**Kick-off: 3.5 inch FPV quadcopter for racing and training**

Schools, flying clubs and university labs buy from our catalogue and want one ready-built craft that learners can start on and later race. We expect 1,000 a year, sold without propellers and battery.

**It must work with**
- four-cell packs, 14.8 V, 650 mAh, up to 75 g, with XT30 plugs (15 A average, 30 A for two seconds);
- 3.5 inch T-mount propellers: 1.5 mm shaft, two M2 screws on a 5 mm circle;
- our digital video set: a 14 mm wide camera with M2 side threads, and a 28 x 27 mm transmitter with holes on a 20 mm square, giving off 4 W;
- 2.4 GHz open-protocol radios.

**Targets**
- Take-off mass under 250 g, the limit for light-craft rules in many countries.
- With propellers on and pack off, it fits a storage compartment 240 x 240 x 50 mm.
- Peak thrust of 4.5 N per rotor. Within the plug's limits, a two-second burst of four times take-off weight.
- On 80% of a pack: six minutes of hover practice, or two minutes of racing.
- Camera tilt adjustable from 15 degrees for beginners to 50 degrees for racers, without new parts.
- Motors stop at the pilot's switch and when the radio link is lost.

**Use and repair**
It flies in sports halls and over dry grass, in air from 0 to 35 °C. Learners will crash it. It should survive a 1 m drop onto grass, however it lands. A teacher must be able to reach the electronics without unplugging the camera, and change a broken arm without soldering.

**Making it**
We are a small firm with machining, sheet cutting, printing, moulding and electronics assembly. Regular suppliers cover castings, forgings, pressings, extrusions, springs, rubber, composites, plating and standard components.

The designer's answer:

**What the brief fixes**

The dry craft is estimated at 158 g: 150 g of pieces, and 8 g of leads and components on the controller. A 75 g pack and about 6 g of propellers bring take-off to 239 g, or 2.3 N. Four rotors at 4.5 N give 18 N, so the structure sees up to 7.7 g in flight. The pack then pulls on its strap with 0.075 x 9.81 x 7.7 = 5.7 N.

Crashes are worse. A 1 m drop stopped in 20 mm of grass averages 50 g.

**Placing four rotors in a 240 mm compartment**

The motors stand at x ±63 and y ±56 mm. With 88.9 mm propellers the craft covers 215 x 201 mm. The tips stay 23 mm apart fore and aft and pass about 4 mm from the canopy's tail. A square layout at ±56 would save 14 mm of width, but the tips would then cut into the canopy, which must be wide enough for a 28 mm video board.

**Arms that can be changed**

A one-piece frame has fewer joints, but one broken arm scraps all of it. I use four loose arms, clamped between a 2 mm main plate above and a 2 mm brace below, with two M2 screws each. The arm is flat and has no countersinks, so one piece turned over serves all four corners.

Arms and plates are routed from glass-epoxy laminate (FR4). Carbon laminate is stiffer and lighter, but it conducts beside twelve soldered motor leads and shields the receiver antenna, which sits under an arm. Glass-epoxy does neither. Nor does phenolic, which would save 10 g, but a phenolic arm would break near 19 N at the motor, too little for a landing on one arm.

The arm is 9.2 x 3 mm. Thrust at the outer screw hole, 57 mm from the motor, gives 4.5 x 57 = 257 N·mm. On the 7.1 mm left beside the hole that is 24 MPa. At about 400 MPa bending strength, the arm breaks near 75 N at the motor, before any notch effect of the hole.

Threads cut in 2 mm laminate would wear with every arm change, so the main plate carries 14 steel press nuts.

**Rotor drive**

Ideal power for 4.5 N through an 88.9 mm disc is 78 W. At 55% propeller efficiency that becomes 142 W, or 0.034 Nm at 40,000 rpm. The bought 1804 outrunner, 3,450 rpm/V, gives 0.022 Nm at 8 A and 0.050 Nm at 18 A. Full thrust is therefore for bursts only. The 2 mm shaft runs in two ball bearings, 6.3 mm from centre to centre.

The plug limits the craft before the motors do. If full thrust took all 72 A, then 30 A would leave 18 x (30/72)^(2/3) = 10 N, which is 4.3 times the weight.

**Boards in a row, not in a stack**

Flight processor, sensors and all four speed controllers share one 31 mm square board. It stands in front on silicone grommets, and the video board stands behind it.

Stacking them would shorten the body. But the capacitor over the controller already reaches 19.5 mm above the arms' underside. Video board, cradle and receiver on top would reach 28.2 mm under a roof whose inside is at 29.2 mm, which leaves no room for cables.

A tray and a cradle hold the video board on four 4.6 mm bosses a side, so air reaches both faces of a board that gives off 4 W. Their open shapes change easily with the video set, so they are laser sintered in PA12, without tooling.

**A canopy that opens with the camera in it**

A lift-off canopy would hang on the camera's fine cable. This one turns on two shoulder screws at the nose, and two roof screws hold it on hexagonal aluminium posts. The camera cable has one turn of slack under the roof. The pivot lugs belong to a milled aluminium support. They stand 16.6 mm apart, so that the lower corner of the 14 mm camera can swing between them.

The canopy's face leans 45 degrees, and the mould opens square to it. Hood, chin and camera window then draw without slides; only the openings in the sides need slides, one a side. The roof's screw holes are machined afterwards. Thermoforming would suit the volume, but not the roof bosses. The material is smoked polycarbonate with 1.5 mm walls and a 2 mm face.

At 45 degrees of tilt the lens ends 0.2 mm behind the face. Two moulded TPU blocks squeeze the camera, and their friction holds the angle.

**Leads, antennas and battery**

Three leads from each motor lie on the arm under a snap-on polycarbonate cover. The front leads keep a bow of slack in its hollow fin, so the controller can be tipped up for soldering. The battery leads cross the plate's edge on a tongue of the video tray and are tied there.

The video antenna sits in a TPU ring behind the canopy, pushed over the posts. The receiver antenna is tied under the rear right arm.

The pack hangs below on a die-cut rubber pad. Its 12 mm strap passes over the brace, through the 13 mm gap between the front and rear arm roots.

**What 1,000 a year asks of the processes**

Covers run to 4,000 a year and camera blocks to 2,000, so they justify moulds, as does the canopy. Laminate pieces need only a routing program. Screws, nuts, motors, camera, radio modules and antennas are bought.

**Assembly and repair**

1. Press in the nuts; screw on the hinge support and posts.
2. Screw on the first arm and the brace loosely, slide in the other arms, and tighten.
3. Fit the motors, then tray, video board, cradle and receiver.
4. Solder the front motor leads, seat the controller, solder the rear leads, and snap on the rear covers.
5. Fit the antennas.
6. Fit the canopy with its camera, then the front covers, whose fins would block the driver at the pivot screws.
7. Close the roof; add pad, strap and propeller screws.

To change an arm, take off its cover, four motor screws and two arm screws, and slide it out. The motor stays on its leads. At the rear, the inner screw also holds the video stack, so the canopy must be opened to hold its lock nut. The rear right arm also needs a new cable tie.

**Check against the brief**

- **Packs, propellers, video set, radio:** met; all interfaces are as given. The receiver must be ordered for the radio's protocol.
- **Under 250 g:** 239 g estimated; to be weighed.
- **Compartment:** met, 215 x 201 x 43 mm.
- **4.5 N per rotor, and the burst of four times weight:** the torque suffices and 4.3 times is estimated; to be tested.
- **Flight time:** 0.52 Ah gives 6.6 minutes at an estimated 4.7 A in hover and 2.2 minutes at 14 A racing; to be tested.
- **Tilt 15 to 50 degrees:** met; the mechanism runs from level to 103 degrees. The blocks' grip is to be tested. At 15 degrees the lens rim stands about 1 mm proud of the face and can be scratched. That stays open: the camera must sit deeper or the window get a raised rim, and the model has neither. Level, the window's edge cuts the picture some 20 degrees below the lens axis.
- **Motor stop:** the controller turns all bridges off in both cases; to be tested.
- **1 m drop:** to be tested. Landing flat, each arm carries its 15 g motor and propeller at 50 g, or 7 N. Landing on one arm is harder. To stop the whole craft takes 0.239 x 9.81 x 50 = 117 N, but the craft turns about the motor that hits, 84 mm from its centre. With a radius of gyration of about 40 mm, at the worst slant 117 x 40 / (2 x 84) = 28 N goes across the arm. A phenolic arm would break at 19 N. If the peak is twice the average, 56 N bends the glass-epoxy arm to 56 x 57 / 10.7 = 300 MPa, of about 400. The plates' lobes bend with it and, being 2 mm thick, see two thirds of that. Neither figure counts the stress peak at the edges of the screw holes, which can use up the margin. It must be worked out before release, and the arm made thicker or wider there if it is too high. The arm's screws stand 12.6 mm apart, so one pulls with up to 56 x (57 + 12.6) / 12.6 = 309 N, or 150 MPa, which steel bears. Arms, plates and the screws that clamp them must survive the drop, on each arm in turn. Landings on nose, roof and tail aren't calculated yet; canopy, camera, posts and video antenna must survive those.
- **Access to the electronics:** met, with two screws. The nose swings below the arms, so the craft must be lifted.
- **Arm change without soldering:** met.
- **0 to 35 °C:** to be tested. The controller depends on propeller wash. Under load on the bench it needs a fan. How hot the video board gets under the canopy, at 4 W in 35 °C air, is still to be calculated.
- **1,000 a year:** the processes suit it; not costed.

One more weak spot is stiffness. At 20 GPa an arm bends 0.7 mm under full thrust, and with its motor it swings at about 105 Hz, where it may disturb the flight control. Phenolic would give 1.7 mm and 67 Hz. Flight tests must show whether glass-epoxy is stiff enough; if not, the arm needs more thickness.

design.py (build123d, millimetres) builds the pieces and their assembly, and ends with product, the parts list, where each made piece names the folder of its shop programs. Its other words: bodies: what moves as one, the first standing still; joins: how the copies of a body hold; joints: a tree, each at 0 in the pose drawn; after: joints that move first; holds_by: the pair that keeps a setting, or hand, or load; lifted: off the floor for this move; stops: copies that meet at the end of a range; cables: drawn only; order: each copy with the way it comes from, and how far; show: about six seconds of the product at work; comes_out: pulls right out; in_place: wound, tied or threaded where it sits; yearly: how many are made in a year; spec: the ratings, loads, sizes and flows of such a product; drives: what moves each axis; tools: tool points with their payload; balances: it walks, flies, swims or balances. Part 1 of 2:

FILE: design.py
"""3.5 inch FPV racing and training quadcopter, as sold: without propellers and battery.

The nose points to -y. Heights count from the underside of the arms; the assembly lifts them by CLEARANCE.
"""
import functools
from math import atan2, cos, degrees, radians, sin, tan

from build123d import *


# Screws
M2 = 2
M2_PITCH = 0.4
M2_CLEAR, M2_CLOSE = 2.2, 2.1
M2_CORE = 1.6
HEAD_D, HEAD_H, HEAD_KEY = 3.5, 1.3, 1.3
PRESS_NUT_D, PRESS_NUT_H = 4.2, 1
PRESS_NUT_SHANK, PRESS_NUT_HOLE, PRESS_NUT_DEPTH = 3.2, 3.1, 1.5  # over the knurl
LOCK_NUT_FLATS, LOCK_NUT_H = 4, 2.2
PIVOT_HEAD_D, PIVOT_HEAD_H, PIVOT_KEY = 4, 2, 1.5
PIVOT_D, PIVOT_L, PIVOT_THREAD, PIVOT_HOLE = 3, 2, 3.5, 3.2  # the shoulder that the canopy turns on

# Frame
MOTOR_X, MOTOR_Y = 63, 56
CORNERS = [(-1, -1), (1, -1), (1, 1), (-1, 1)]
ARM_ANGLE = 39
ARM_T, ARM_W = 3, 9.2
ARM_PAD = [(-10.3, ARM_W / 2, 10), (-1, 12.4, 3), (12.8, 5.1, 2.5)]  # along, across and radius of each corner, from the motor axis
ARM_SHAFT_HOLE = 5
NOTCH_AT, NOTCH_R, NOTCH_DEEP = -20, 2, 0.6  # for the cover's keys, near the motor, where the arm is bent least
NOTCHES = [(NOTCH_AT, side * (ARM_W / 2 + NOTCH_R - NOTCH_DEEP)) for side in (-1, 1)]
ROOT_GAP, ROOT_NEAR, ROOT_FAR, ROOT_BEVEL = 0.1, 6.5, 24, 7
OUTER_SCREW = -57  # along the arm
PLATE_T = 2
DECK = ARM_T + PLATE_T
PLATE_NOSE_X, PLATE_NOSE_Y, PLATE_NECK_Y = 13.5, -37.4, -33
PLATE_WAIST = 16
PLATE_LOBE_END, PLATE_LOBE_W = -53.3, 7.2
PLATE_TAIL_X, PLATE_TAIL_FROM, PLATE_TAIL_Y = 14.2, 29, 41.8
PLATE_WINDOW = (9, 16, 3)  # width, length, radius
BRACE_WAIST_X, BRACE_WAIST_Y, BRACE_END_Y, BRACE_END_X = 17, 10.5, 24.3, 20.8
BRACE_LOBE = (-52.3, -4.4)  # along and across the arm
BRACE_WINDOW = (9, 26, 4)
PAD_W, PAD_L, PAD_T, PAD_HOLE = 29, 36, 2, 4.5
STRAP_W, STRAP_T = 12, 1
CLEARANCE = PLATE_T + PAD_T + 2 * STRAP_T

# 1804 motor, heights from its foot
MOTOR_PCD = 12  # standard 12 mm motor foot
FOOT_T, FOOT_W, FOOT_HUB_D = 2.4, 4, 9
TUBE_D, TUBE_SHOULDER_D = 6.4, 7.4
STATOR_D, STATOR_H, STATOR_Z, STATOR_YOKE_D, TEETH = 18, 4, 5.2, 8.6, 12
TOOTH_W, SHOE_T, SLOT_W = 1.2, 0.7, 1
STATOR_TOP = STATOR_Z + STATOR_H
COIL_W, COIL_OVER, COIL_R = 2.3, 0.8, (4.6, 8.1)
BEARING_D, BEARING_W, BEARING_RACE_D, BEARING_Z = 5, 2, 2.8, 0.9
SHAFT_D, CLIP_GROOVE, CLIP_D, CLIP_T, SHIM_T = 2, 1.5, 4, 0.4, 0.3
O_RING_CORD, O_RING_GAP = 0.6, 0.5
BELL_D, RING_T, RING_Z, RING_H = 22.5, 0.85, 4.9, 4.9
RING_TOP = RING_Z + RING_H
MAGNETS, MAGNET_T, MAGNET_ARC = 14, 1.2, 22
RIM_BORE, RIM_H = 19, 0.8
SEAT_Z, SEAT_D, BELL_UNDER = 12.5, 8.6, 10.3
SPOKE_W, SPOKE_FORK, SPOKE_SPREAD, SPOKE_KNEE = 0.8, (3.3, 0.55), 17.5, (9.8, 11.7)
HUB_D, LOBE_D = 5.8, 3.6
PROP_PCD, PROP_SHAFT_D, PROP_SHAFT_H, PROP_HUB_H = 5, 1.5, 3.8, 4.3  # T-mount propeller seat
ROTOR_ANGLES = [-45, -16, 51, -28]

# Moulds
SHUT_OFF = 4  # lean from the pull of the edges along which cavity and core shut on each other

# Wire cover, along the arm from the motor axis
COVER_WALL, COVER_PLAY, COVER_H, COVER_BEVEL, COVER_DRAFT = 1, 0.1, 6.8, 0.9, 0.6
COVER_START, COVER_END = -13.7, -51
COVER_INSIDE = ARM_W / 2 + COVER_PLAY + ARM_T * tan(radians(COVER_DRAFT))
COLLAR_L, COLLAR_OUT = 1.4, 0.75
BARB, BARB_L, BARB_PLAY, BARB_LAND, BARB_LEAD = 0.4, 3, 0.15, 0.15, 30
BARB_UNDER = BARB_PLAY + BARB_LAND + (COVER_INSIDE - ARM_W / 2 + BARB) / tan(radians(BARB_LEAD))
FIN_START, FIN_END, FIN_HEEL, FIN_TOP, FIN_FOOT, FIN_RIDGE_W, FIN_FLANK = -15.5, -57.8, -56, 16.4, 7.2, 2, 17
LEDGES, LEDGE_T, LEDGE_DEEP = (NOTCH_AT, -33, -45), 1, 1
KEY_Z, KEY_LEAD = 0.5, 0.4

# Canopy
WALL, FACE_WALL, SIDE_DRAFT = 1.5, 2, 0.6
FACE_LEAN = 45
NOSE_Y, NOSE_Z, NOSE_HALF = -62, 13.7, 13.35
CHIN_Y = -55.2
PEAK_UP, SHOULDER_UP, SHOULDER_IN = 33.2, 28.1, 10.9  # up the face from its lower edge; across
RIDGE_Z, ROOF_PITCH, CREASE_Y = 30.7, 13, -21.5
WAIST_Y, WAIST_DIP, SCOOP_X, SCOOP_FRONT_Y = -1, 1, 8, -19
HIP_Y, TAIL_HALF, TAIL_Y, SKIRT_Z = 16, 16.2, 41.5, 15.5
KNEE_Y, KNEE_Z = 6.6, 23.3  # where the arch turns down to the skirt
SKIRT_Y = KNEE_Y + (KNEE_Z - SKIRT_Z) / tan(radians(FACE_LEAN - SHUT_OFF))
ARCH = [(-35, 16), (-31, 17.5), (-2, 24), (KNEE_Y, KNEE_Z), (SKIRT_Y, SKIRT_Z)]  # y and z of the sides' lower edge
WINDOW_W, WINDOW_L, WINDOW_UP, WINDOW_CHAMFER = 19.4, 27.7, 16.2, 0.8
PIVOT_Y, PIVOT_Z, EAR_R = -41.5, 7.3, 4
CHIN_Z = PIVOT_Z - EAR_R
POST_X, POST_Y, POST_D, POST_H, POST_THREAD = 11.6, 38.7, 4, 20, 6
POST_FLATS = 4.5
POST_TOP = DECK + POST_H
ROOF_SEAT_D, ROOF_SEAT_T = 4.2, 1.5
ROOF_BOSS_D, ROOF_BOSS_SLOPE = 4.4, 40
LUG_IN, LUG_OUT, LUG_REACH = 8.3, 11.8, 2.8
SUPPORT_T = 2 * (PIVOT_Z - DECK)
SUPPORT_BAR = (-37.2, -32)
SUPPORT_SCREW_X = 5
SUPPORT_SCREW_Y = sum(SUPPORT_BAR) / 2

# Camera (14 mm nano standard) and its blocks
CAMERA_Y, CAMERA_Z, CAMERA_TILT = -43.5, 17.5, 45
CAMERA_W, CAMERA_H, CAMERA_FRONT, CAMERA_BACK, CAMERA_THREAD = 14, 17, 2, 6.3, 2.8
LENS_D, LENS_NECK_D, LENS_FROM, LENS_TO, LENS_RIM, LENS_BULGE, IRIS_D, PUPIL_D = 11.2, 9, 6.5, 10.2, 0.4, 0.5, 3.4, 2
BLOCK_FRONT, BLOCK_BACK, BLOCK_H = -6, 3.5, 10.5  # from the tilt axis
BLOCK_GRIP, BLOCK_SQUEEZE, MOUNT_DRAFT = 0.2, 0.25, 1
BLOCK_SEAT, LIP_IN, LIP_OUT, LIP_OVER, LIP_W, LIP_R = 12, 13.5, 15, 1.2, 2.4, 0.9

# Controller (25.5 mm whoop pattern)
BOARD_Y, BOARD_W, BOARD_T, BOARD_PATTERN, BOARD_HOLE = -13.5, 31, 1.2, 25.5, 3
GROMMET_D, GROMMET_UNDER, GROMMET_OVER, GROMMET_SQUEEZE = 5.2, 3.4, 2.4, 0.3
BOARD_Z = DECK + GROMMET_UNDER
BOARD_TOP = BOARD_Z + BOARD_T
PHASE_X, PHASE_YS, PHASE_HOLE = 14.1, (1.95, 5.4, 8.6), 1.1  # motor pads, from the board's centre
POWER_X, POWER_Y, POWER_HOLE = 2.5, 13.4, 2.1
CAP_X, CAP_PADS_Y, CAP_PITCH, CAP_WIRE, CAP_HOLE = 6.7, 13.6, 2.5, 0.5, 0.8
CAP_D, CAP_L, CAP_TILT, CAP_RISE, CAP_REACH = 6.3, 11, 12, 4.6, 4
BED_W, BED_L, BED_FROM = 4.4, 7.5, 1.7  # the glue under the can, measured from its foot
SOCKET, SOCKET_H, SOCKET_PITCH = (-2.95, 4.6), 2.9, 1  # JST SH, eight ways

# Video board (20 mm pattern) and receiver
VIDEO_Y, VIDEO_W, VIDEO_L, VIDEO_T, VIDEO_PATTERN = 21, 28, 27, 1, 20
VIDEO_PARTS, VIDEO_CORNER_PARTS, VIDEO_BARE_D = 1.3, 0.5, 5.6  # heights of its parts on both faces, and the bare ring round each hole
MIPI_SOCKET_X, VIDEO_PADS = -1, (3.6, -9.2)
BOSS_D, BOSS_H = 4.6, 1.2  # all that touches the board
TRAY_H, TRAY_FLOOR, TRAY_CHANNEL, TRAY_OPENING_L, TRAY_R = 5, 1.2, 13, 21, 1.5
VIDEO_Z = DECK + TRAY_H
VIDEO_TOP = VIDEO_Z + VIDEO_T
VIDEO_FRONT = VIDEO_Y - VIDEO_L / 2
CRADLE_W, CRADLE_H, CRADLE_SEAT, CRADLE_BORE = 28.4, 5, 2.8, 6.8
CRADLE_DECK, CRADLE_DECK_L = 1.2, 10
CRADLE_TOP = VIDEO_TOP + CRADLE_H
PRINTED_HOLE = 2.4
RADIO_W, RADIO_L, RADIO_TAPE, RADIO_T = 11, 16, 0.8, 0.8

# Antennas
RING_Y, RING_L, RING_OD, ANTENNA_Z = 50.3, 4.6, 20.5, 21.7
ANTENNA_D, ANTENNA_FRONT, ANTENNA_L, ANTENNA_STEM_D, ANTENNA_STEM_L = 15.5, 47.5, 12, 4, 3
SLEEVE_D, SLEEVE_H, SLEEVE_GRIP, RING_GRIP = 6.2, 6, 0.3, 0.6
DIPOLE_AT, DIPOLE_SKEW, DIPOLE_L, DIPOLE_D, DIPOLE_HUB_D, DIPOLE_HUB_L = -24.2, 6, 57, 1.3, 2.8, 19
CLIP_R, CLIP_L, CLIP_Z = 2.9, 17, -2.55
CLIP_MOUTH, CLIP_GRIP = 2.1, 0.2
CLIP_TAIL_L, CLIP_TAIL_W, CLIP_TAIL_T = 16.5, 11.4, 4
TIE_AT, TIE_W, TIE_T, TIE_UNDER, TIE_HEAD = -32.5, 2.5, 0.8, 0.7, (4.4, 3.2, 4)

# Cables
LEAD_D, POWER_D, MIPI_D, WIRE_D, COAX_D = 1.3, 3, 1.8, 0.7, 1
SLACK_Z = 6.6
MIPI_LOOP = (-2.8, -22, 19.5, 6.3, 4)  # centre, radius and rise
SADDLE_Y, SADDLE_END, SADDLE_W, SADDLE_T, SADDLE_LIP = 4.9, 20, 5.6, 1.4, 0.8  # the tray's tongue, which carries the battery leads over the plate's edge
SADDLE_CHEEK, SADDLE_TIE_X = 1.4, 17.6
PLUG_W, PLUG_H, PLUG_L, PLUG_GRIP = 10.2, 5.2, 13.7, (2, 3.5, 0.6)  # XT30; the grip's start, length and depth
PLUG_X, PLUG_Y, PLUG_HEADING, PLUG_DIP = 34, -9.5, -48, 14

X_SIDES = (-1, 1)
FROM_BASE = (Align.CENTER, Align.CENTER, Align.MIN)
FACE = Plane((0, NOSE_Y, NOSE_Z), x_dir=(1, 0, 0), z_dir=(0, -cos(radians(FACE_LEAN)), sin(radians(FACE_LEAN))))


def on_arm(along, across=0):
    """x and y of a point of the arm at +x, +y, measured from its motor axis."""
    c, s = cos(radians(ARM_ANGLE)), sin(radians(ARM_ANGLE))
    return MOTOR_X + along * c - across * s, MOTOR_Y + along * s + across * c


def off_arm(x, y):
    """How far along and across that arm a point lies."""
    return tuple(Vector(x - MOTOR_X, y - MOTOR_Y).rotate(Axis.Z, -ARM_ANGLE))[:2]


def arm_line_at(across, x=None, y=None):
    """Where a line along that arm reaches x, or y."""
    x0, y0 = on_arm(0, across)
    slope = tan(radians(ARM_ANGLE))
    return (x, y0 + (x - x0) * slope) if y is None else (x0 + (y - y0) / slope, y)


def square(pattern, y):
    return [(a * pattern / 2, y + b * pattern / 2) for a, b in CORNERS]


def four(x, y):
    return [(a * x, b * y) for a, b in CORNERS]


def pair(x, y):
    return [(a * x, y) for a in X_SIDES]


def both_sides(half):
    return half + [(-x, y, r) for x, y, r in reversed(half)]


def rounded(corners):
    """A sketch through corners (x, y, radius)."""
    with BuildSketch(mode=Mode.PRIVATE) as outline:
        Polygon(*[(x, y) for x, y, _ in corners], align=None)
        for x, y, r in corners:
            if r:
                fillet(outline.vertices().sort_by_distance((x, y, 0))[0], r)
    return outline.sketch


def facet(a, b, c):
    """The plane through three corners, facing up."""
    normal = (Vector(b) - Vector(a)).cross(Vector(c) - Vector(a))
    return Plane(a, z_dir=normal if normal.Z > 0 else -normal)


def gem(facets, size=(60, 160, 70), at=(0, -5, 15)):
    """What is left of a block behind all the facets, each given with its inset."""
    with BuildPart(mode=Mode.PRIVATE) as stone:
        with Locations(at):
            Box(*size)
        for plane, inset in facets:
            split(bisect_by=plane.offset(-inset), keep=Keep.BOTTOM)
    return stone.part


INNER_SCREW = (VIDEO_PATTERN / 2, VIDEO_Y - VIDEO_PATTERN / 2)
ARM_SCREWS = four(*on_arm(OUTER_SCREW)) + four(*INNER_SCREW)
BOARD_SCREWS = square(BOARD_PATTERN, BOARD_Y)
VIDEO_SCREWS = square(VIDEO_PATTERN, VIDEO_Y)
POSTS = pair(POST_X, POST_Y)
SUPPORT_SCREWS = pair(SUPPORT_SCREW_X, SUPPORT_SCREW_Y)
FOOT_SCREWS = four(MOTOR_PCD / 2 * sin(radians(45)), MOTOR_PCD / 2 * sin(radians(45)))
PROP_SCREWS = [(PROP_PCD / 2, 0), (-PROP_PCD / 2, 0), (0, PROP_PCD / 2), (0, -PROP_PCD / 2)]

# ---------------------------------------------------------------- frame

ARM_ROOT = [
    (*arm_line_at(ARM_W / 2, y=ROOT_FAR), 3),
    (ROOT_BEVEL, ROOT_FAR, 2),
    (ROOT_GAP / 2, ROOT_FAR - ROOT_BEVEL, 2),
    (ROOT_GAP / 2, ROOT_NEAR, 1),
    (*arm_line_at(-ARM_W / 2, y=ROOT_NEAR), 2),
]
ARM_OUTLINE = [*[(*off_arm(x, y), r) for x, y, r in ARM_ROOT], *[(along, -across, r) for along, across, r in ARM_PAD], *reversed(ARM_PAD)]


def make_arm():
    """About the motor's axis; x runs along the arm, and so do the fibres. Its root butts against its neighbour's."""
    with BuildPart() as arm:
        with BuildSketch():
            add(rounded(ARM_OUTLINE))
            with Locations(*NOTCHES):
                Circle(NOTCH_R, mode=Mode.SUBTRACT)
        extrude(amount=ARM_T)
        with Locations(off_arm(*INNER_SCREW), (OUTER_SCREW, 0)):
            Hole(M2_CLOSE / 2)
        with Locations(*FOOT_SCREWS):
            Hole(M2_CLEAR / 2)
        Hole(ARM_SHAFT_HOLE / 2)
    return arm.part


PLATE_LOBE = [(*arm_line_at(-PLATE_LOBE_W / 2, x=PLATE_WAIST), 4), (*on_arm(PLATE_LOBE_END, -PLATE_LOBE_W / 2), 3), (*on_arm(PLATE_LOBE_END, PLATE_LOBE_W / 2), 2)]
PLATE_OUTLINE = both_sides([
    (PLATE_NOSE_X, PLATE_NOSE_Y, 0.5),
    (PLATE_NOSE_X, PLATE_NECK_Y, 4),
    *[(x, -y, r) for x, y, r in reversed(PLATE_LOBE)],
    *PLATE_LOBE,
    (PLATE_TAIL_X, PLATE_TAIL_FROM, 4),
    (PLATE_TAIL_X, PLATE_TAIL_Y, 3),
])
PLATE_WINDOWS = [(0, BOARD_Y), (0, VIDEO_Y)]
UPPER_NUTS = ARM_SCREWS + VIDEO_SCREWS[2:]
PLATE_NUTS = UPPER_NUTS + BOARD_SCREWS
PLATE_HOLES = SUPPORT_SCREWS + POSTS


def make_main_plate():
    with BuildPart() as plate:
        with BuildSketch():
            add(rounded(PLATE_OUTLINE))
            with Locations(*PLATE_WINDOWS):
                RectangleRounded(*PLATE_WINDOW, mode=Mode.SUBTRACT)
        extrude(amount=PLATE_T)
        with Locations(*PLATE_NUTS):
            Hole(PRESS_NUT_HOLE / 2)
        with Locations(*PLATE_HOLES):
            Hole(M2_CLEAR / 2)
    return plate.part


BRACE_QUARTER = [(BRACE_WAIST_X, BRACE_WAIST_Y, 5), (*on_arm(*BRACE_LOBE), 1.5), (BRACE_END_X, BRACE_END_Y, 2)]
BRACE_OUTLINE = both_sides([(x, -y, r) for x, y, r in reversed(BRACE_QUARTER)] + BRACE_QUARTER)


def make_brace():
    with BuildPart() as brace:
        with BuildSketch():
            add(rounded(BRACE_OUTLINE))
            RectangleRounded(*BRACE_WINDOW, mode=Mode.SUBTRACT)
        extrude(amount=PLATE_T)
        with Locations(*ARM_SCREWS):
            Hole(M2_CLEAR / 2)
    return brace.part


PAD_R = 3


def make_battery_pad():
    with BuildPart() as pad:
        with BuildSketch():
            RectangleRounded(PAD_W, PAD_L, PAD_R)
            with Locations(*four(*INNER_SCREW)):
                Circle(PAD_HOLE / 2, mode=Mode.SUBTRACT)  # room for the screw heads
        extrude(amount=PAD_T)
    return pad.part


SUPPORT_OUTLINE = both_sides([
    (LUG_IN, SUPPORT_BAR[0], 1.7),
    (LUG_IN, PIVOT_Y - LUG_REACH, 0.5),
    (LUG_OUT, PIVOT_Y - LUG_REACH, 0.5),
    (LUG_OUT, SUPPORT_BAR[1], 1.5),
])


def make_hinge_support():
    with BuildPart() as support:
        extrude(rounded(SUPPORT_OUTLINE), amount=SUPPORT_T, dir=(0, 0, 1))
        with Locations(*SUPPORT_SCREWS):
            Hole(M2 / 2)
        with Locations(Plane.YZ * Pos(PIVOT_Y, SUPPORT_T / 2)):
            Cylinder(M2 / 2, 2 * LUG_OUT, mode=Mode.SUBTRACT)  # pivot threads, in line
    return support.part


POST_CHAMFER = 0.3
POST_SHOULDER = ANTENNA_Z - SLEEVE_H / 2 - DECK


def make_post():
    """Hexagonal, to be held while its screw is tightened; the antenna holder stops on its shoulder."""
    with BuildPart() as post:
        with BuildSketch():
            RegularPolygon(POST_FLATS / 2, 6, major_radius=False)
        extrude(amount=POST_SHOULDER)
        Cylinder(POST_D / 2, POST_H, align=FROM_BASE)
        chamfer(post.edges().sort_by(Axis.Z)[-1], POST_CHAMFER)
        Hole(M2_CORE / 2)
        with Locations((0, 0, POST_THREAD / 2), (0, 0, POST_H - POST_THREAD / 2)):
            Cylinder(M2 / 2, POST_THREAD, mode=Mode.SUBTRACT)
    return post.part


# ---------------------------------------------------------------- wire cover

FIN_SLOPE = (FIN_TOP - COVER_H) / (FIN_START - FIN_END)
COVER_LEAN, END_LEAN = tan(radians(COVER_DRAFT)), tan(radians(SHUT_OFF))
COVER_EAVE = COVER_END + (COVER_H - COVER_WALL) * COVER_LEAN
COVER_FOOT = COVER_EAVE + (COVER_H - COVER_WALL) * END_LEAN  # under the roof, the walls' inner ends lean back toward the motor
FIN_RAKE = (FIN_HEEL - FIN_END) / (FIN_TOP - FIN_FOOT)
COVER_HEM = [(FIN_END - FIN_RAKE, FIN_TOP + 1), (FIN_HEEL, FIN_FOOT), (COVER_EAVE, COVER_H - COVER_WALL), (COVER_FOOT, 0)]  # the fin's end and the lower edge


def fin_body(inset, top):
    ridge = [Vector(FIN_START, FIN_RIDGE_W / 2, COVER_H), Vector(FIN_END, FIN_RIDGE_W / 2, FIN_TOP)]
    flank = facet(*ridge, ridge[0] + Vector(0, tan(radians(FIN_FLANK)), -1))
    other = Plane((FIN_START, -FIN_RIDGE_W / 2, COVER_H), z_dir=(flank.z_dir.X, -flank.z_dir.Y, flank.z_dir.Z))
    crest = facet(*ridge, ridge[0] + Vector(0, 1, 0))
    floor = Plane((0, 0, COVER_H - COVER_WALL - inset), z_dir=(0, 0, -1))
    return gem([(flank, inset), (other, inset), (crest, top), (floor, 0)], (80, 20, 30), (FIN_START - 40, 0, 10))


@functools.cache
def cover_room():
    """The channel for arm and leads, and the hollow of the fin, open below and at both ends."""
    under = 2 * COLLAR_OUT
    with BuildPart(mode=Mode.PRIVATE) as room:
        with BuildSketch(Plane.YZ.offset(COVER_START + 2)):
            add(rounded(both_sides([(COVER_INSIDE + under * COVER_LEAN, -under, 0), (COVER_INSIDE - (COVER_H - COVER_WALL) * COVER_LEAN, COVER_H - COVER_WALL, 0.6)])))
        extrude(amount=FIN_END - COVER_START - 6)
        add(fin_body(COVER_WALL, 2.1))
    return room.part


def cover_keys():
    """Two ribs that enter the arm's notches and keep the cover from sliding."""
    r, top = NOTCH_R - COVER_PLAY, COVER_H - COVER_WALL
    with BuildSketch(Plane.XZ, mode=Mode.PRIVATE) as section:
        Polygon((0, KEY_Z), (r - KEY_LEAD, KEY_Z), (r, KEY_Z + 2 * KEY_LEAD), (r + top * COVER_LEAN, top), (0, top), align=None)
    with BuildPart(mode=Mode.PRIVATE) as keys:
        key = revolve(section.sketch, Axis.Z, mode=Mode.PRIVATE)
        with Locations(*NOTCHES):
            add(key)
        Box(2 * abs(COVER_END), 2 * COVER_INSIDE + COVER_WALL, COVER_H, align=FROM_BASE, mode=Mode.INTERSECT)
    return keys.part


def make_wire_cover():
    half = COVER_INSIDE + COVER_WALL
    with BuildPart() as cover:
        with BuildSketch(Plane.YZ.offset(COVER_START - COLLAR_L / 2)) as section:
            Trapezoid(2 * half, COVER_H, 90 - COVER_DRAFT, align=(Align.CENTER, Align.MIN))
            chamfer(section.vertices().group_by(Axis.Y)[-1], COVER_BEVEL)
        extrude(amount=COVER_END - COVER_START)
        split(bisect_by=Plane((COVER_END, 0, 0), z_dir=(-1, 0, COVER_LEAN)), keep=Keep.BOTTOM)
        split(bisect_by=Plane((COVER_FOOT, 0, 0), z_dir=(-1, 0, -END_LEAN)), keep=Keep.BOTTOM)
        with BuildSketch(Plane.XZ, mode=Mode.PRIVATE) as side:
            Polygon(*COVER_HEM[:3], (FIN_START, COVER_H - COVER_WALL), (FIN_START, FIN_TOP + 1), align=None)
        add(fin_body(0, 0) & extrude(side.sketch, amount=half, both=True, mode=Mode.PRIVATE))
        with BuildPart() as collar:
            with BuildSketch(Plane.XY.offset(-COLLAR_OUT)):
                with Locations((COVER_START - COLLAR_L / 2, 0)):
                    Rectangle(COLLAR_L, 2 * (half + COLLAR_OUT))
            extrude(amount=COVER_H + 2 * COLLAR_OUT, taper=COVER_DRAFT)
            fillet(collar.edges().filter_by(Axis.X).group_by(Axis.Z)[-1], 2 * COLLAR_OUT)
        add(cover_room(), mode=Mode.SUBTRACT)
        with BuildSketch(Plane.XY.offset(COVER_H - COVER_WALL)):  # ledges that rest on the arm
            with Locations(*[(x, side * (COVER_INSIDE - LEDGE_DEEP / 3)) for x in LEDGES for side in X_SIDES]):
                Rectangle(LEDGE_T, 4 * LEDGE_DEEP / 3)
        extrude(amount=ARM_T + COVER_WALL - COVER_H, taper=COVER_DRAFT)
        add(cover_keys())
        for start, length in ((COVER_START - COLLAR_L + 0.1, COLLAR_L - 0.2), (COVER_FOOT, BARB_L)):  # barbs that snap under the arm, at both ends
            with BuildSketch(Plane.YZ.offset(start)):
                Polygon((half - 0.05, 0), (COVER_INSIDE, 0), (COVER_INSIDE, -BARB_PLAY), (ARM_W / 2 - BARB, -BARB_PLAY), (ARM_W / 2 - BARB, -BARB_PLAY - BARB_LAND),
                        (COVER_INSIDE, -BARB_UNDER), (half - 0.1, -BARB_UNDER), align=None)
                mirror(about=Plane.YZ)
            extrude(amount=length)
    return cover.part


# ---------------------------------------------------------------- canopy

def roof_z(x):
    return RIDGE_Z - abs(x) * tan(radians(ROOF_PITCH))


def side_plane(x, y, z):
    """A side wall through that point, with draft along the camera axis."""
    return Plane((x, y, z), z_dir=Vector(cos(radians(SIDE_DRAFT)), 0, 0) + FACE.z_dir * sin(radians(SIDE_DRAFT)))


SIDE = side_plane(NOSE_HALF, NOSE_Y, NOSE_Z)
CANOPY_HEM = [(PIVOT_Y + EAR_R, CHIN_Z), (PIVOT_Y + EAR_R, PIVOT_Z + 1), *ARCH, (TAIL_Y, SKIRT_Z)]


def side_x(y, z):
    return NOSE_HALF - (Vector(0, y, z) - FACE.origin).dot(FACE.z_dir) * tan(radians(SIDE_DRAFT))


@functools.cache
def canopy_body(inside=False):
    """The faceted body: hood, waist and tail. With inside, the room under the skin."""
    wall = WALL * inside
    on_roof = lambda x, y: Vector(x, y, roof_z(x))
    eave = lambda y: on_roof(side_x(y, roof_z(NOSE_HALF)), y)
    peak, crease = FACE.from_local_coords((0, PEAK_UP)), on_roof(0, CREASE_Y)
    roof = facet(crease, on_roof(0, TAIL_Y), eave(CREASE_Y))
    hood = facet(peak, crease, eave(CREASE_Y))
    brow = hood.intersect(Axis(FACE.from_local_coords((SHOULDER_IN, 0)), FACE.y_dir))
    shoulder = facet(brow, FACE.from_local_coords((NOSE_HALF, SHOULDER_UP)), eave(CREASE_Y))
    chin = Plane(FACE.origin, z_dir=(0, CHIN_Z - NOSE_Z, NOSE_Y - CHIN_Y))
    hip, waist = on_roof(TAIL_HALF, HIP_Y), eave(WAIST_Y) - Vector(0, 0, WAIST_DIP)
    flank = Plane(waist, z_dir=(hip.Y - waist.Y, waist.X - hip.X, 0))
    scoops = [facet(on_roof(SCOOP_X, WAIST_Y), waist, end) for end in (eave(SCOOP_FRONT_Y), hip)]
    front = [(Plane.YZ.reverse(), 0), (FACE, FACE_WALL * inside), (chin, wall)]
    with BuildPart(mode=Mode.PRIVATE) as body:
        add(gem([*front, (roof, wall), (SIDE, wall)]))
        add(gem([*front, (roof, wall), (flank, wall), (side_plane(*hip), wall)]))
        add(gem([(plane.reverse(), -wall) for plane in scoops]), mode=Mode.SUBTRACT)
        add(gem([*front, (hood, wall), (shoulder, wall), (SIDE, wall)]))
        mirror(about=Plane.YZ)
    return body.part


def canopy_profile(far=70):
    """Side view of what the lower and rear edges leave standing."""
    corners = [(*p, 0) for p in CANOPY_HEM] + [(TAIL_Y, far, 0), (-far, far, 0), (-far, CHIN_Z, 0)]
    corners[0] = (*CANOPY_HEM[0], EAR_R)
    return Plane.YZ * rounded(corners)


def side_openings():
    """The window for a camera block and the pivot hole."""
    with BuildSketch(Plane.YZ, mode=Mode.PRIVATE) as openings:
        with Locations((CAMERA_Y + (BLOCK_FRONT + BLOCK_BACK) / 2, CAMERA_Z)):
            RectangleRounded(BLOCK_BACK - BLOCK_FRONT - 2 * BLOCK_GRIP, BLOCK_H - 2 * BLOCK_GRIP, 0.5)
        with Locations((PIVOT_Y, PIVOT_Z)):
            Circle(PIVOT_HOLE / 2)
    return openings.sketch


@functools.cache
def roof_bosses():
    rise = 2.6
    with BuildPart(mode=Mode.PRIVATE) as bosses:
        with Locations(*[(x, y, POST_TOP) for x, y in POSTS]):
            Cone(ROOF_BOSS_D / 2, ROOF_BOSS_D / 2 + rise / tan(radians(ROOF_BOSS_SLOPE)), rise, align=FROM_BASE)
    return bosses.part


def moulded_canopy():
    with BuildPart(mode=Mode.PRIVATE) as canopy:
        add(canopy_body())
        add(canopy_body(True) - roof_bosses(), mode=Mode.SUBTRACT)
        extrude(canopy_profile(), amount=2 * TAIL_HALF, both=True, mode=Mode.INTERSECT)
        with BuildSketch(FACE):
            with Locations((0, WINDOW_UP)):
                SlotOverall(WINDOW_L, WINDOW_W, rotation=90)
        extrude(amount=-FACE_WALL, mode=Mode.SUBTRACT)
        chamfer(canopy.faces().sort_by(Axis(FACE.origin, FACE.z_dir))[-1].inner_wires()[0].edges(), WINDOW_CHAMFER)
        extrude(side_openings(), amount=TAIL_HALF, both=True, mode=Mode.SUBTRACT)
    return canopy.part


def make_canopy():
    with BuildPart() as canopy:
        add(moulded_canopy())
        with Locations(*[(x, y, RIDGE_Z) for x, y in POSTS]):
            CounterBoreHole(M2_CLEAR / 2, ROOF_SEAT_D / 2, RIDGE_Z - POST_TOP - ROOF_SEAT_T)
    return canopy.part


# ---------------------------------------------------------------- red mounts

def block_shank():
    """What goes through the canopy's window, with a lead-in."""
    with BuildPart(mode=Mode.PRIVATE) as shank:
        with BuildSketch(Plane.YZ.offset(LIP_IN - CAMERA_W / 2)):
            with Locations(((BLOCK_FRONT + BLOCK_BACK) / 2, 0)):
                RectangleRounded(BLOCK_BACK - BLOCK_FRONT, BLOCK_H, 0.7)
        extrude(amount=CAMERA_W / 2 - LIP_IN, taper=MOUNT_DRAFT)
        chamfer(shank.faces().sort_by(Axis.X)[0].edges(), 0.4)
    return shank.part


def make_camera_block():
    """About the tilt axis, which is x; the face on the camera is at x = 0."""
    seat, lip_in, lip_out = (x - CAMERA_W / 2 for x in (BLOCK_SEAT, LIP_IN, LIP_OUT))
    lips = (BLOCK_FRONT - LIP_OVER + LIP_W / 2, BLOCK_BACK + LIP_OVER - LIP_W / 2)
    with BuildPart() as block:
        add(block_shank())
        with Locations(*[(lip_in, y, 0) for y in lips]):
            Box(lip_out - lip_in, LIP_W, BLOCK_H, align=(Align.MIN, Align.CENTER, Align.CENTER))
        fillet(block.edges().group_by(Axis.X)[-1], LIP_R)
        with Locations((seat, sum(lips) / 2, 0)):
            Box(lip_out, lips[1] - lips[0] - LIP_W, 2 * BLOCK_H, align=(Align.MIN, Align.CENTER, Align.CENTER), mode=Mode.SUBTRACT)  # room for the screw's head
        with Locations(Plane.YZ.offset(seat)):
            Hole(M2_CLEAR / 2)
    return block.part


def make_video_tray():
    """An open frame with four corner pillars, so that air crosses under the video board both ways, and a tongue for the battery leads."""
    high, back = TRAY_H - BOSS_H, SADDLE_Y + POWER_D / 2 - VIDEO_Y
    rear = back + SADDLE_CHEEK
    with BuildPart() as tray:
        with BuildSketch():
            RectangleRounded(VIDEO_W, VIDEO_L, TRAY_R)
        extrude(amount=high)
        with BuildSketch(Plane.XY.offset(TRAY_FLOOR)):
            Rectangle(TRAY_CHANNEL, VIDEO_L)
            Rectangle(VIDEO_W, TRAY_CHANNEL)
        extrude(amount=high, mode=Mode.SUBTRACT)
        with BuildSketch():
            RectangleRounded(TRAY_CHANNEL - 2, TRAY_OPENING_L, TRAY_R)
        extrude(amount=high, mode=Mode.SUBTRACT)
        with BuildPart():
            with BuildSketch(Plane.YZ.offset(VIDEO_PATTERN / 2)):  # the tongue's floor, and its cheek behind the leads
                Polygon((rear - SADDLE_W, 0), (rear, 0), (rear, high), (back, high), (back, SADDLE_T), (rear - SADDLE_W, SADDLE_T), align=None)
            tongue = extrude(amount=SADDLE_END - VIDEO_PATTERN / 2)
            fillet(tongue.edges().filter_by(Axis.Y).group_by(Axis.X)[-1].sort_by(Axis.Z)[1], 1)
            with Locations((SADDLE_END, back, high)):  # keeps the tie on
                Box(SADDLE_END - SADDLE_TIE_X - TIE_W / 2 - 0.1, SADDLE_CHEEK, SADDLE_LIP, align=(Align.MAX, Align.MIN, Align.MIN))
        with Locations(*square(VIDEO_PATTERN, 0)):
            Cylinder(BOSS_D / 2, TRAY_H, align=FROM_BASE)
            Cylinder(PRESS_NUT_D / 2 + 0.15, PRESS_NUT_H + 0.2, align=FROM_BASE, mode=Mode.SUBTRACT)  # located by the press nuts
            Hole(PRINTED_HOLE / 2)
    return tray.part


def make_receiver_cradle():
    """Four corner blocks on bosses, joined by a narrow deck high above the video board."""
    with BuildPart() as cradle:
        with BuildSketch(Plane.XY.offset(BOSS_H)):
            RectangleRounded(CRADLE_W, CRADLE_W, TRAY_R)
        extrude(amount=CRADLE_H - BOSS_H)
        chamfer(cradle.edges().group_by(Axis.Z)[-1], 0.4)  # leads the canopy's skirt in
        with BuildSketch():
            Rectangle(TRAY_CHANNEL, CRADLE_W)
            Rectangle(CRADLE_W, CRADLE_DECK_L)
        extrude(amount=CRADLE_H, mode=Mode.SUBTRACT)
        with BuildSketch(Plane.XY.offset(CRADLE_H)):
            Rectangle(CRADLE_W - 2, CRADLE_DECK_L)
        extrude(amount=-CRADLE_DECK)
        with BuildSketch(Plane.XY.offset(CRADLE_SEAT)):  # room for the nuts and their socket
            with GridLocations(0, VIDEO_PATTERN, 1, 2):
                SlotCenterToCenter(VIDEO_PATTERN, CRADLE_BORE)
        extrude(amount=CRADLE_H, mode=Mode.SUBTRACT)
        with Locations(*square(VIDEO_PATTERN, 0)):
            Cylinder(BOSS_D / 2, BOSS_H, align=FROM_BASE)
            Hole(PRINTED_HOLE / 2)
    return cradle.part


RING_BACK = RING_Y + RING_L - POST_Y


def ring_bore():
    """Narrower than the antenna, with a lead-in at the back."""
    r, front = (ANTENNA_D - RING_GRIP) / 2, RING_BACK - RING_L - 1
    wide = r + (RING_L + 0.5) * tan(radians(MOUNT_DRAFT))
    with BuildPart(mode=Mode.PRIVATE) as bore:
        with BuildSketch():
            Polygon((0, front), (r, front), (wide, RING_BACK - 0.5), (wide + 0.5, RING_BACK), (0, RING_BACK), align=None)
        revolve(axis=Axis.Y)
    return bore.part


def make_video_antenna_holder():
    """About the antenna's axis, which is y, midway between the posts."""
    inner, front = ANTENNA_D / 2 - RING_GRIP, RING_BACK - RING_L
    with BuildPart() as holder:
        with BuildSketch():  # two stays from the sleeves on the posts to the ring
            Polygon((POST_X - SLEEVE_D / 2, 0), (POST_X + SLEEVE_D / 2, 0), (RING_OD / 2 - 0.6, RING_BACK), (inner + 0.3, RING_BACK), align=None)
            with Locations((POST_X, 0)):
                Circle(SLEEVE_D / 2)
                Circle((POST_D - SLEEVE_GRIP) / 2, mode=Mode.SUBTRACT)
            mirror(about=Plane.YZ)
        extrude(amount=SLEEVE_H / 2, both=True)
        with BuildSketch():
            add(rounded([(inner, front - 0.3, 0), (RING_OD / 2, front + 0.3, 1.5), (RING_OD / 2, RING_BACK, 0), (inner, RING_BACK, 0)]))
        revolve(axis=Axis.Y)
        add(ring_bore(), mode=Mode.SUBTRACT)
    return holder.part


def tie_tunnel():
    """Across the holder's tail, wide enough for the tie's skew, and widening from the middle."""
    with BuildPart(mode=Mode.PRIVATE) as tunnel:
        with BuildSketch(Plane.XZ):
            with Locations((TIE_AT - DIPOLE_AT, -TIE_UNDER)):
                Rectangle(TIE_W + 0.4 + CLIP_TAIL_W * tan(radians(DIPOLE_SKEW)), TIE_T + 0.1, align=(Align.CENTER, Align.MAX))
        extrude(amount=CLIP_L, both=True, taper=-MOUNT_DRAFT)
    return tunnel.part


def clip_channels():
    """The seat for the dipole's hub, which is pushed in from below, and the groove for its coax."""
    with BuildPart(mode=Mode.PRIVATE) as channels:
        with BuildSketch(Plane.XZ):
            with Locations((0, CLIP_Z)):
                Circle((DIPOLE_HUB_D - CLIP_GRIP) / 2)
                Rectangle(CLIP_MOUTH, CLIP_R + 1, align=(Align.CENTER, Align.MAX))
        extrude(amount=CLIP_L / 2, both=True)
        with Locations((0, 0, CLIP_Z + COAX_D / 2 - 0.2)):
            Box(CLIP_TAIL_L, COAX_D + 0.4, CLIP_R + 1, align=(Align.MAX, Align.CENTER, Align.MAX))
    return channels.part


def make_receiver_antenna_holder():
    """About the dipole, which lies along y; the face under the arm is at z = 0."""
    with BuildPart() as holder:
        with Locations(Plane.XZ * Pos(0, CLIP_Z)):
            tube = Cylinder(CLIP_R, CLIP_L)
        fillet(tube.edges().filter_by(GeomType.CIRCLE), 0.6)
        with BuildSketch():
            add(rounded([(0, CLIP_TAIL_W / 2, 0), (-CLIP_TAIL_L, CLIP_TAIL_W / 2, 4), (-CLIP_TAIL_L, -CLIP_TAIL_W / 2, 4), (0, -CLIP_TAIL_W / 2, 0)]))
        extrude(amount=CLIP_TAIL_T, dir=(0, 0, -1))
        split(bisect_by=Plane.XY, keep=Keep.BOTTOM)
        add(clip_channels(), mode=Mode.SUBTRACT)
        add(tie_tunnel(), mode=Mode.SUBTRACT)
    return holder.part


# ---------------------------------------------------------------- controller

BOARD_R = (BOARD_W - BOARD_PATTERN) / 2
PHASE_PADS = [[(a * PHASE_X, b * y) for y in PHASE_YS] for a, b in CORNERS]
POWER_PADS = pair(POWER_X, POWER_Y)
CAP_PADS = [(CAP_X + x, y) for x, y in pair(CAP_PITCH / 2, CAP_PADS_Y)]


def make_controller():
    with BuildPart() as board:
        with BuildSketch():
            RectangleRounded(BOARD_W, BOARD_W, BOARD_R)
        extrude(amount=BOARD_T)
        for places, d in ((square(BOARD_PATTERN, 0), BOARD_HOLE), (sum(PHASE_PADS, []), PHASE_HOLE), (POWER_PADS, POWER_HOLE), (CAP_PADS, CAP_HOLE)):
            with Locations(*places):
                Hole(d / 2)  # the board also has vias and the USB socket's slots
    return board.part


# ---------------------------------------------------------------- bought: motor

def tube(outer, bore, height, z=0):
    with BuildPart(mode=Mode.PRIVATE) as ring:
        with BuildSketch(Plane.XY.offset(z)):
            Circle(outer / 2)
            Circle(bore / 2, mode=Mode.SUBTRACT)
        extrude(amount=height)
    return ring.part


BEARING_SEATS = (BEARING_Z, STATOR_TOP - BEARING_W)


def make_motor_base():
    with BuildPart() as base:
        with BuildSketch():
            Circle(FOOT_HUB_D / 2)
            for angle in (45, 135):
                SlotCenterToCenter(MOTOR_PCD, FOOT_W, rotation=angle)
            with Locations(*FOOT_SCREWS):
                Circle(M2 / 2, mode=Mode.SUBTRACT)
        extrude(amount=FOOT_T)
        Cylinder(TUBE_SHOULDER_D / 2, STATOR_Z, align=FROM_BASE)
        Cylinder(TUBE_D / 2, STATOR_TOP, align=FROM_BASE)
        Hole(BEARING_D / 2 - 0.4)
        Cylinder(BEARING_D / 2, BEARING_Z + BEARING_W, align=FROM_BASE, mode=Mode.SUBTRACT)
        with Locations((0, 0, STATOR_TOP)):
            Hole(BEARING_D / 2, BEARING_W)
    return base.part


def make_motor_stator():
    with BuildPart() as stator:
        with BuildSketch(Plane.XY.offset(STATOR_Z)):
            Circle(STATOR_D / 2)
            Circle(STATOR_D / 2 - SHOE_T, mode=Mode.SUBTRACT)
            with PolarLocations(STATOR_D / 2, TEETH, 180 / TEETH):
                Rectangle(4 * SHOE_T, SLOT_W, mode=Mode.SUBTRACT)
            with PolarLocations(0, TEETH):
                Rectangle((STATOR_D - SHOE_T) / 2, TOOTH_W, align=(Align.MIN, Align.CENTER))
            Circle(STATOR_YOKE_D / 2)
            Circle(TUBE_D / 2, mode=Mode.SUBTRACT)
        extrude(amount=STATOR_H)
    return stator.part


def make_motor_winding():
    with BuildPart() as winding:
        with BuildSketch(Plane.YZ.offset(COIL_R[0]), mode=Mode.PRIVATE) as turns:
            with Locations((0, STATOR_Z + STATOR_H / 2)):
                RectangleRounded(COIL_W, STATOR_H + 2 * COIL_OVER, COIL_OVER)
                Rectangle(TOOTH_W, STATOR_H, mode=Mode.SUBTRACT)
        coil = extrude(turns.sketch, amount=COIL_R[1] - COIL_R[0], mode=Mode.PRIVATE)
        with PolarLocations(0, TEETH):
            add(coil)
        add(tube(2 * COIL_R[0] + 0.8, 2 * COIL_R[0] - 0.8, 0.5, STATOR_Z - COIL_OVER + 0.1))  # the links between the coils
    return winding.part


def make_motor_bearing_outer():  # with balls and shields
    return tube(BEARING_D, BEARING_RACE_D + 0.1, BEARING_W)


def make_motor_bearing_inner():
    return tube(BEARING_RACE_D, SHAFT_D, BEARING_W)


def make_motor_shaft():
    groove = BEARING_Z - SHIM_T - CLIP_T
    with BuildPart() as shaft:
        with Locations((0, 0, groove - 0.5)):
            Cylinder(SHAFT_D / 2, SEAT_Z - groove + 0.5, align=FROM_BASE)
        Cylinder(PROP_SHAFT_D / 2, SEAT_Z + PROP_SHAFT_H, align=FROM_BASE)
        chamfer(shaft.edges().sort_by(Axis.Z)[-1], 0.2)
        add(tube(SHAFT_D + 1, CLIP_GROOVE, CLIP_T, groove), mode=Mode.SUBTRACT)
    return shaft.part


def make_motor_shim():
    return tube(BEARING_RACE_D, SHAFT_D, SHIM_T, BEARING_Z - SHIM_T)


def make_motor_clip():
    with BuildPart() as clip:
        add(tube(CLIP_D, CLIP_GROOVE, CLIP_T, BEARING_Z - SHIM_T - CLIP_T))
        with BuildSketch():
            Polygon((0, 0), (CLIP_D, -CLIP_D), (CLIP_D, CLIP_D), align=None)
        extrude(amount=BEARING_Z, mode=Mode.SUBTRACT)
    return clip.part


def make_motor_o_ring():
    with BuildPart() as ring:
        with Locations((0, 0, STATOR_TOP + O_RING_GAP / 2)):
            Torus((SHAFT_D + O_RING_CORD) / 2, O_RING_CORD / 2)
    return ring.part


def make_motor_flux_ring():
    return tube(BELL_D, BELL_D - 2 * RING_T, RING_H, RING_Z)


def make_motor_magnets():
    outer = BELL_D / 2 - RING_T
    with BuildPart() as magnets:
        with BuildSketch(Plane.XZ, mode=Mode.PRIVATE) as section:
            with Locations((outer - MAGNET_T / 2, STATOR_Z + STATOR_H / 2)):
                Rectangle(MAGNET_T, STATOR_H)
        magnet = revolve(section.sketch, Axis.Z, MAGNET_ARC, mode=Mode.PRIVATE)
        with PolarLocations(0, MAGNETS):
            add(magnet)
        add(tube(2 * outer, 2 * outer - 0.6, STATOR_H, STATOR_Z))  # the glue between them
    return magnets.part


def make_motor_bell():
    r = BELL_D / 2
    tip = Vector(r, 0).rotate(Axis.Z, SPOKE_SPREAD)
    heading = degrees(atan2(tip.Y - SPOKE_FORK[1], tip.X - SPOKE_FORK[0]))
    run = (tip - Vector(SPOKE_FORK)).length + 0.5
    rim_top = RING_TOP + RIM_H
    rim_edge = r - (r - SPOKE_KNEE[0]) * RIM_H / (SPOKE_KNEE[1] - RING_TOP)
    with BuildPart() as bell:
        with BuildSketch(mode=Mode.PRIVATE) as fork:
            with Locations(Pos(*SPOKE_FORK) * Rot(0, 0, heading)):
                add(rounded([(0, -SPOKE_W / 2, 0), (run - 2.6, -SPOKE_W / 2, 0), (run, -1.4 * SPOKE_W, 0), (run, 1.4 * SPOKE_W, 0), (run - 2.6, SPOKE_W / 2, 0), (0, SPOKE_W / 2, 0)]))
            mirror(about=Plane.XZ)
            with Locations(PROP_SCREWS[0]):
                Circle(LOBE_D / 2)
        with BuildSketch(Plane.XY.offset(RING_TOP)):
            Circle(HUB_D / 2)
            with PolarLocations(0, 4):
                add(fork.sketch)
        extrude(amount=SEAT_Z - RING_TOP)
        with BuildSketch(Plane.XZ):
            Polygon((0, BELL_UNDER), (RIM_BORE / 2, BELL_UNDER), (RIM_BORE / 2, RING_TOP), (r, RING_TOP), SPOKE_KNEE, (SEAT_D / 2, SEAT_Z), (0, SEAT_Z), align=None)
        revolve(axis=Axis.Z, mode=Mode.INTERSECT)
        with BuildSketch(Plane.XZ):  # rim, with its spigot in the flux ring
            Polygon((RIM_BORE / 2, STATOR_TOP), (r - RING_T, STATOR_TOP), (r - RING_T, RING_TOP), (r, RING_TOP), (rim_edge, rim_top), (RIM_BORE / 2, rim_top), align=None)
        revolve(axis=Axis.Z)
        with Locations((0, 0, STATOR_TOP + O_RING_GAP)):
            Cylinder(BEARING_RACE_D / 2, 1, align=FROM_BASE)
        with Locations((0, 0), *PROP_SCREWS):
            Hole(M2 / 2)
    return bell.part


# ---------------------------------------------------------------- bought: fasteners and units

def make_button_screw(length):
    with BuildPart() as screw:
        with BuildSketch(Plane.XZ):
            with BuildLine():
                Polyline((HEAD_D / 4, HEAD_H), (0, HEAD_H), (0, -length), (M2 / 2 - 0.2, -length), (M2 / 2, 0.2 - length), (M2 / 2, 0), (HEAD_D / 2, 0), (HEAD_D / 2, 0.25))
                RadiusArc((HEAD_D / 4, HEAD_H), (HEAD_D / 2, 0.25), HEAD_D / 2)
            make_face()
        revolve(axis=Axis.Z)
        with BuildSketch(Plane.XY.offset(HEAD_H)):
            RegularPolygon(HEAD_KEY / 2, 6, major_radius=False)
        extrude(amount=-0.9, mode=Mode.SUBTRACT)
    return screw.part


def make_pivot_screw():
    """A shoulder screw; z = 0 is the underside of its head."""
    with BuildPart() as screw:
        head = Cylinder(PIVOT_HEAD_D / 2, PIVOT_HEAD_H, align=FROM_BASE)
        fillet(head.edges().sort_by(Axis.Z)[-1], 0.6)
        Cylinder(PIVOT_D / 2, PIVOT_L, align=(Align.CENTER, Align.CENTER, Align.MAX))
        with Locations((0, 0, -PIVOT_L - PIVOT_THREAD)):
            Cylinder(M2 / 2, PIVOT_THREAD, align=FROM_BASE)
        chamfer(screw.edges().sort_by(Axis.Z)[0], 0.2)
        with BuildSketch(Plane.XY.offset(PIVOT_HEAD_H)):
            RegularPolygon(PIVOT_KEY / 2, 6, major_radius=False)
        extrude(amount=-1.2, mode=Mode.SUBTRACT)
    return screw.part


def make_press_nut():
    with BuildPart() as nut:
        add(tube(PRESS_NUT_D, M2, PRESS_NUT_H))
        add(tube(PRESS_NUT_SHANK, M2, PRESS_NUT_DEPTH, -PRESS_NUT_DEPTH))
        chamfer(nut.edges().group_by(Axis.Z)[0].sort_by(SortBy.LENGTH)[-1], 0.2)
    return nut.part


def make_lock_nut():
    with BuildPart() as nut:
        with BuildSketch():
            RegularPolygon(LOCK_NUT_FLATS / 2, 6, major_radius=False)
        extrude(amount=1.6)
        Cylinder(LOCK_NUT_FLATS / 2 - 0.1, LOCK_NUT_H, align=FROM_BASE)
        chamfer(nut.edges().sort_by(Axis.Z)[-1], 0.3)
        Hole(M2 / 2)
    return nut.part

def make_grommet():
    with BuildPart() as grommet:
        add(tube(GROMMET_D, M2, GROMMET_UNDER + BOARD_T + GROMMET_OVER))
        fillet(grommet.edges().filter_by(GeomType.CIRCLE).group_by(SortBy.RADIUS)[-1], 0.6)
        add(tube(GROMMET_D + 1, BOARD_HOLE, BOARD_T, GROMMET_UNDER), mode=Mode.SUBTRACT)
    return grommet.part


def make_camera():
    """About its tilt axis, which is x, looking along +z."""
    with BuildPart() as camera:
        with BuildSketch(Plane.XY.offset(-CAMERA_BACK)):
            RectangleRounded(CAMERA_W, CAMERA_H, 0.8)
        extrude(amount=CAMERA_BACK + CAMERA_FRONT)
        chamfer(camera.faces().sort_by(Axis.Z)[-1].edges(), 0.3)
        Cylinder(LENS_D / 2 - 0.2, CAMERA_FRONT + 2.5, align=FROM_BASE)  # lock ring
        Cylinder(LENS_NECK_D / 2, LENS_FROM, align=FROM_BASE)
        with Locations((0, 0, LENS_FROM)):
            Cylinder(LENS_D / 2, LENS_TO - LENS_FROM, align=FROM_BASE)
        chamfer(camera.edges().sort_by(Axis.Z)[-1], 0.3)
        with Locations((0, 0, LENS_TO)):
            Hole(LENS_D / 2 - 0.3 - LENS_RIM, LENS_BULGE)
        with BuildSketch(Plane.XZ):  # the domed glass
            with BuildLine():
                rim = (LENS_D / 2 - 0.3 - LENS_RIM, LENS_TO - LENS_BULGE)
                TangentArc((0, LENS_TO), rim, tangent=(1, 0))
                Polyline(rim, (0, rim[1]), (0, LENS_TO))
            make_face()
        revolve(axis=Axis.Z)
        with Locations((0, 0, LENS_TO)):
            CounterBoreHole(PUPIL_D / 2, IRIS_D / 2, 0.3, 0.7)
        with Locations((0, 2, -CAMERA_BACK)):
            Box(10, 3, 2)  # MIPI plug
        with Locations(*[(side * CAMERA_W / 2, 0, 0) for side in X_SIDES]):
            Cylinder(M2 / 2, 2 * CAMERA_THREAD, rotation=(0, 90, 0), mode=Mode.SUBTRACT)
    return camera.part


def make_video_board():
    with BuildPart() as board:
        with BuildSketch():
            RectangleRounded(VIDEO_W, VIDEO_L, TRAY_R)
            with Locations(*square(VIDEO_PATTERN, 0)):
                Circle(M2_CLEAR / 2, mode=Mode.SUBTRACT)
        extrude(amount=VIDEO_T)
        with BuildSketch(Plane.XY.offset(-VIDEO_CORNER_PARTS)):  # small parts cover both faces, except round the holes and at the wire pads
            RectangleRounded(VIDEO_W - 1, VIDEO_L - 1, TRAY_R)
            with Locations(*square(VIDEO_PATTERN, 0)):
                Circle(VIDEO_BARE_D / 2, mode=Mode.SUBTRACT)
            with Locations(*four(VIDEO_W / 2, VIDEO_L / 2)):
                Rectangle(VIDEO_W - VIDEO_PATTERN, VIDEO_L - VIDEO_PATTERN, mode=Mode.SUBTRACT)
            with Locations(VIDEO_PADS):
                Rectangle(4.6, 2, mode=Mode.SUBTRACT)
        extrude(amount=VIDEO_T + 2 * VIDEO_CORNER_PARTS)
        with BuildSketch(Plane.XY.offset(VIDEO_T)):  # MIPI socket, encoder, radio and antenna socket
            with Locations((MIPI_SOCKET_X, 1.7 - VIDEO_L / 2)):
                Rectangle(10, 2.4)
            with Locations((-7.5, 0), (7.5, 0)):
                Rectangle(9, 9)
            with Locations((0, VIDEO_L / 2 - 2.5)):
                Circle(1.1)
        extrude(amount=VIDEO_PARTS)
        with Locations((0, 1, 0)):
            Box(11, 16, VIDEO_PARTS, align=(Align.CENTER, Align.CENTER, Align.MAX))  # amplifier shield, over the plate's window
    return board.part


def make_receiver():
    with BuildPart() as receiver:
        Box(RADIO_W - 1, CRADLE_DECK_L - 1, RADIO_TAPE, align=FROM_BASE)
        with Locations((0, 0, RADIO_TAPE)):
            Box(RADIO_W, RADIO_L, RADIO_T, align=FROM_BASE)
        with BuildSketch(Plane.XY.offset(RADIO_TAPE + RADIO_T)):  # processor, radio and antenna socket
            with Locations((0, 4.5)):
                Rectangle(5, 5)
            with Locations((1.5, -1)):
                Rectangle(4, 4)
            with Locations((-3.5, 2 - RADIO_L / 2)):
                Circle(1.1)
        extrude(amount=1.1)
    return receiver.part


def make_video_antenna():
    with BuildPart() as antenna:
        head = Cylinder(ANTENNA_D / 2, ANTENNA_L, align=FROM_BASE)
        fillet(head.edges().filter_by(GeomType.CIRCLE), 1)
        Cylinder(ANTENNA_STEM_D / 2, 2 * ANTENNA_STEM_L)
    return antenna.part


def make_receiver_antenna():
    with BuildPart() as antenna:
        hub = Cylinder(DIPOLE_HUB_D / 2, DIPOLE_HUB_L)
        chamfer(hub.edges().filter_by(GeomType.CIRCLE), 0.5)
        Cylinder(DIPOLE_D / 2, DIPOLE_L)
    return antenna.part


CAP_AXIS = Vector(0, -cos(radians(CAP_TILT)), sin(radians(CAP_TILT)))
CAP_FOOT = Vector(0, -CAP_REACH, CAP_RISE)


def make_capacitor_bed():
    """The bead of adhesive that fills the gap between can and board."""
    with BuildPart() as bed:
        with BuildSketch():
            with Locations((0, -CAP_REACH - BED_FROM - BED_L / 2)):
                RectangleRounded(BED_W, BED_L, 1.5)
        extrude(amount=2 * CAP_RISE)
        split(bisect_by=Plane(CAP_FOOT, z_dir=CAP_AXIS.rotate(Axis.X, -90)), keep=Keep.BOTTOM)
        with Locations(Plane(CAP_FOOT, x_dir=(1, 0, 0), z_dir=CAP_AXIS)):
            Cylinder(CAP_D / 2, CAP_L, align=FROM_BASE, mode=Mode.SUBTRACT)
    return bed.part


def make_capacitor():
    """Lying over the board, its leads bent down into their holes; z = 0 is the board's top."""
    axis, foot = CAP_AXIS, CAP_FOOT
    knee = foot - axis * (CAP_REACH / cos(radians(CAP_TILT)))
    with BuildPart() as capacitor:
        with Locations(Plane(foot, x_dir=(1, 0, 0), z_dir=axis)):
            can = Cylinder(CAP_D / 2, CAP_L, align=FROM_BASE)
        fillet(can.edges().filter_by(GeomType.CIRCLE), 0.4)
        with Locations(Plane(foot + axis * CAP_L, x_dir=(1, 0, 0), z_dir=axis)):
            with PolarLocations(0, 3, 90):
                Box(CAP_D / 2 - 0.8, 0.25, 0.3, align=(Align.MIN, Align.CENTER, Align.CENTER), mode=Mode.SUBTRACT)  # vent score
        for x, _ in pair(CAP_PITCH / 2, 0):
            with BuildLine():
                FilletPolyline((x, 0, -BOARD_T - 0.5), knee + Vector(x, 0, 0), foot + axis + Vector(x, 0, 0), radius=1)
            with BuildSketch(Plane.XY.offset(-BOARD_T - 0.5)):
                with Locations((x, 0)):
                    Circle(CAP_WIRE / 2)
            sweep()
    return capacitor.part


def make_battery_plug():
    with BuildPart() as plug:
        with BuildSketch(Plane.XZ):
            add(rounded([(-PLUG_W / 2, 0, 0.5), (PLUG_W / 2, 0, 2), (PLUG_W / 2, PLUG_H, 2), (-PLUG_W / 2, PLUG_H, 0.5)]))
        extrude(amount=PLUG_L, dir=(0, 1, 0))
        with BuildSketch(Plane.XZ.offset(-PLUG_L)):  # the keyed mouth round the two pins
            add(rounded([(0.6 - PLUG_W / 2, 0.6, 0.2), (PLUG_W / 2 - 0.6, 0.6, 1.5), (PLUG_W / 2 - 0.6, PLUG_H - 0.6, 1.5), (0.6 - PLUG_W / 2, PLUG_H - 0.6, 0.2)]))
            with Locations(*pair(POWER_X, PLUG_H / 2)):
                Circle(1, mode=Mode.SUBTRACT)
        extrude(amount=6, dir=(0, -1, 0), mode=Mode.SUBTRACT)
        with Locations(*pair(PLUG_W / 2, PLUG_GRIP[0] + PLUG_GRIP[1] / 2)):  # finger grips
            Box(2 * PLUG_GRIP[2], PLUG_GRIP[1], PLUG_H, align=FROM_BASE, mode=Mode.SUBTRACT)
    return plug.part


def make_battery_strap():
    low = -PLATE_T - PAD_T
    with BuildPart() as strap:
        with BuildSketch(Plane.XZ):
            add(rounded(both_sides([(PAD_W / 2 + STRAP_T, -CLEARANCE, 2), (BRACE_WAIST_X + STRAP_T, -PLATE_T - STRAP_T, 2), (BRACE_WAIST_X + STRAP_T, STRAP_T, STRAP_T)])))
            add(rounded(both_sides([(PAD_W / 2, low, 0), (BRACE_WAIST_X, -PLATE_T, 0), (BRACE_WAIST_X, 0, 0)])), mode=Mode.SUBTRACT)
        extrude(amount=STRAP_W / 2, both=True)
    return strap.part
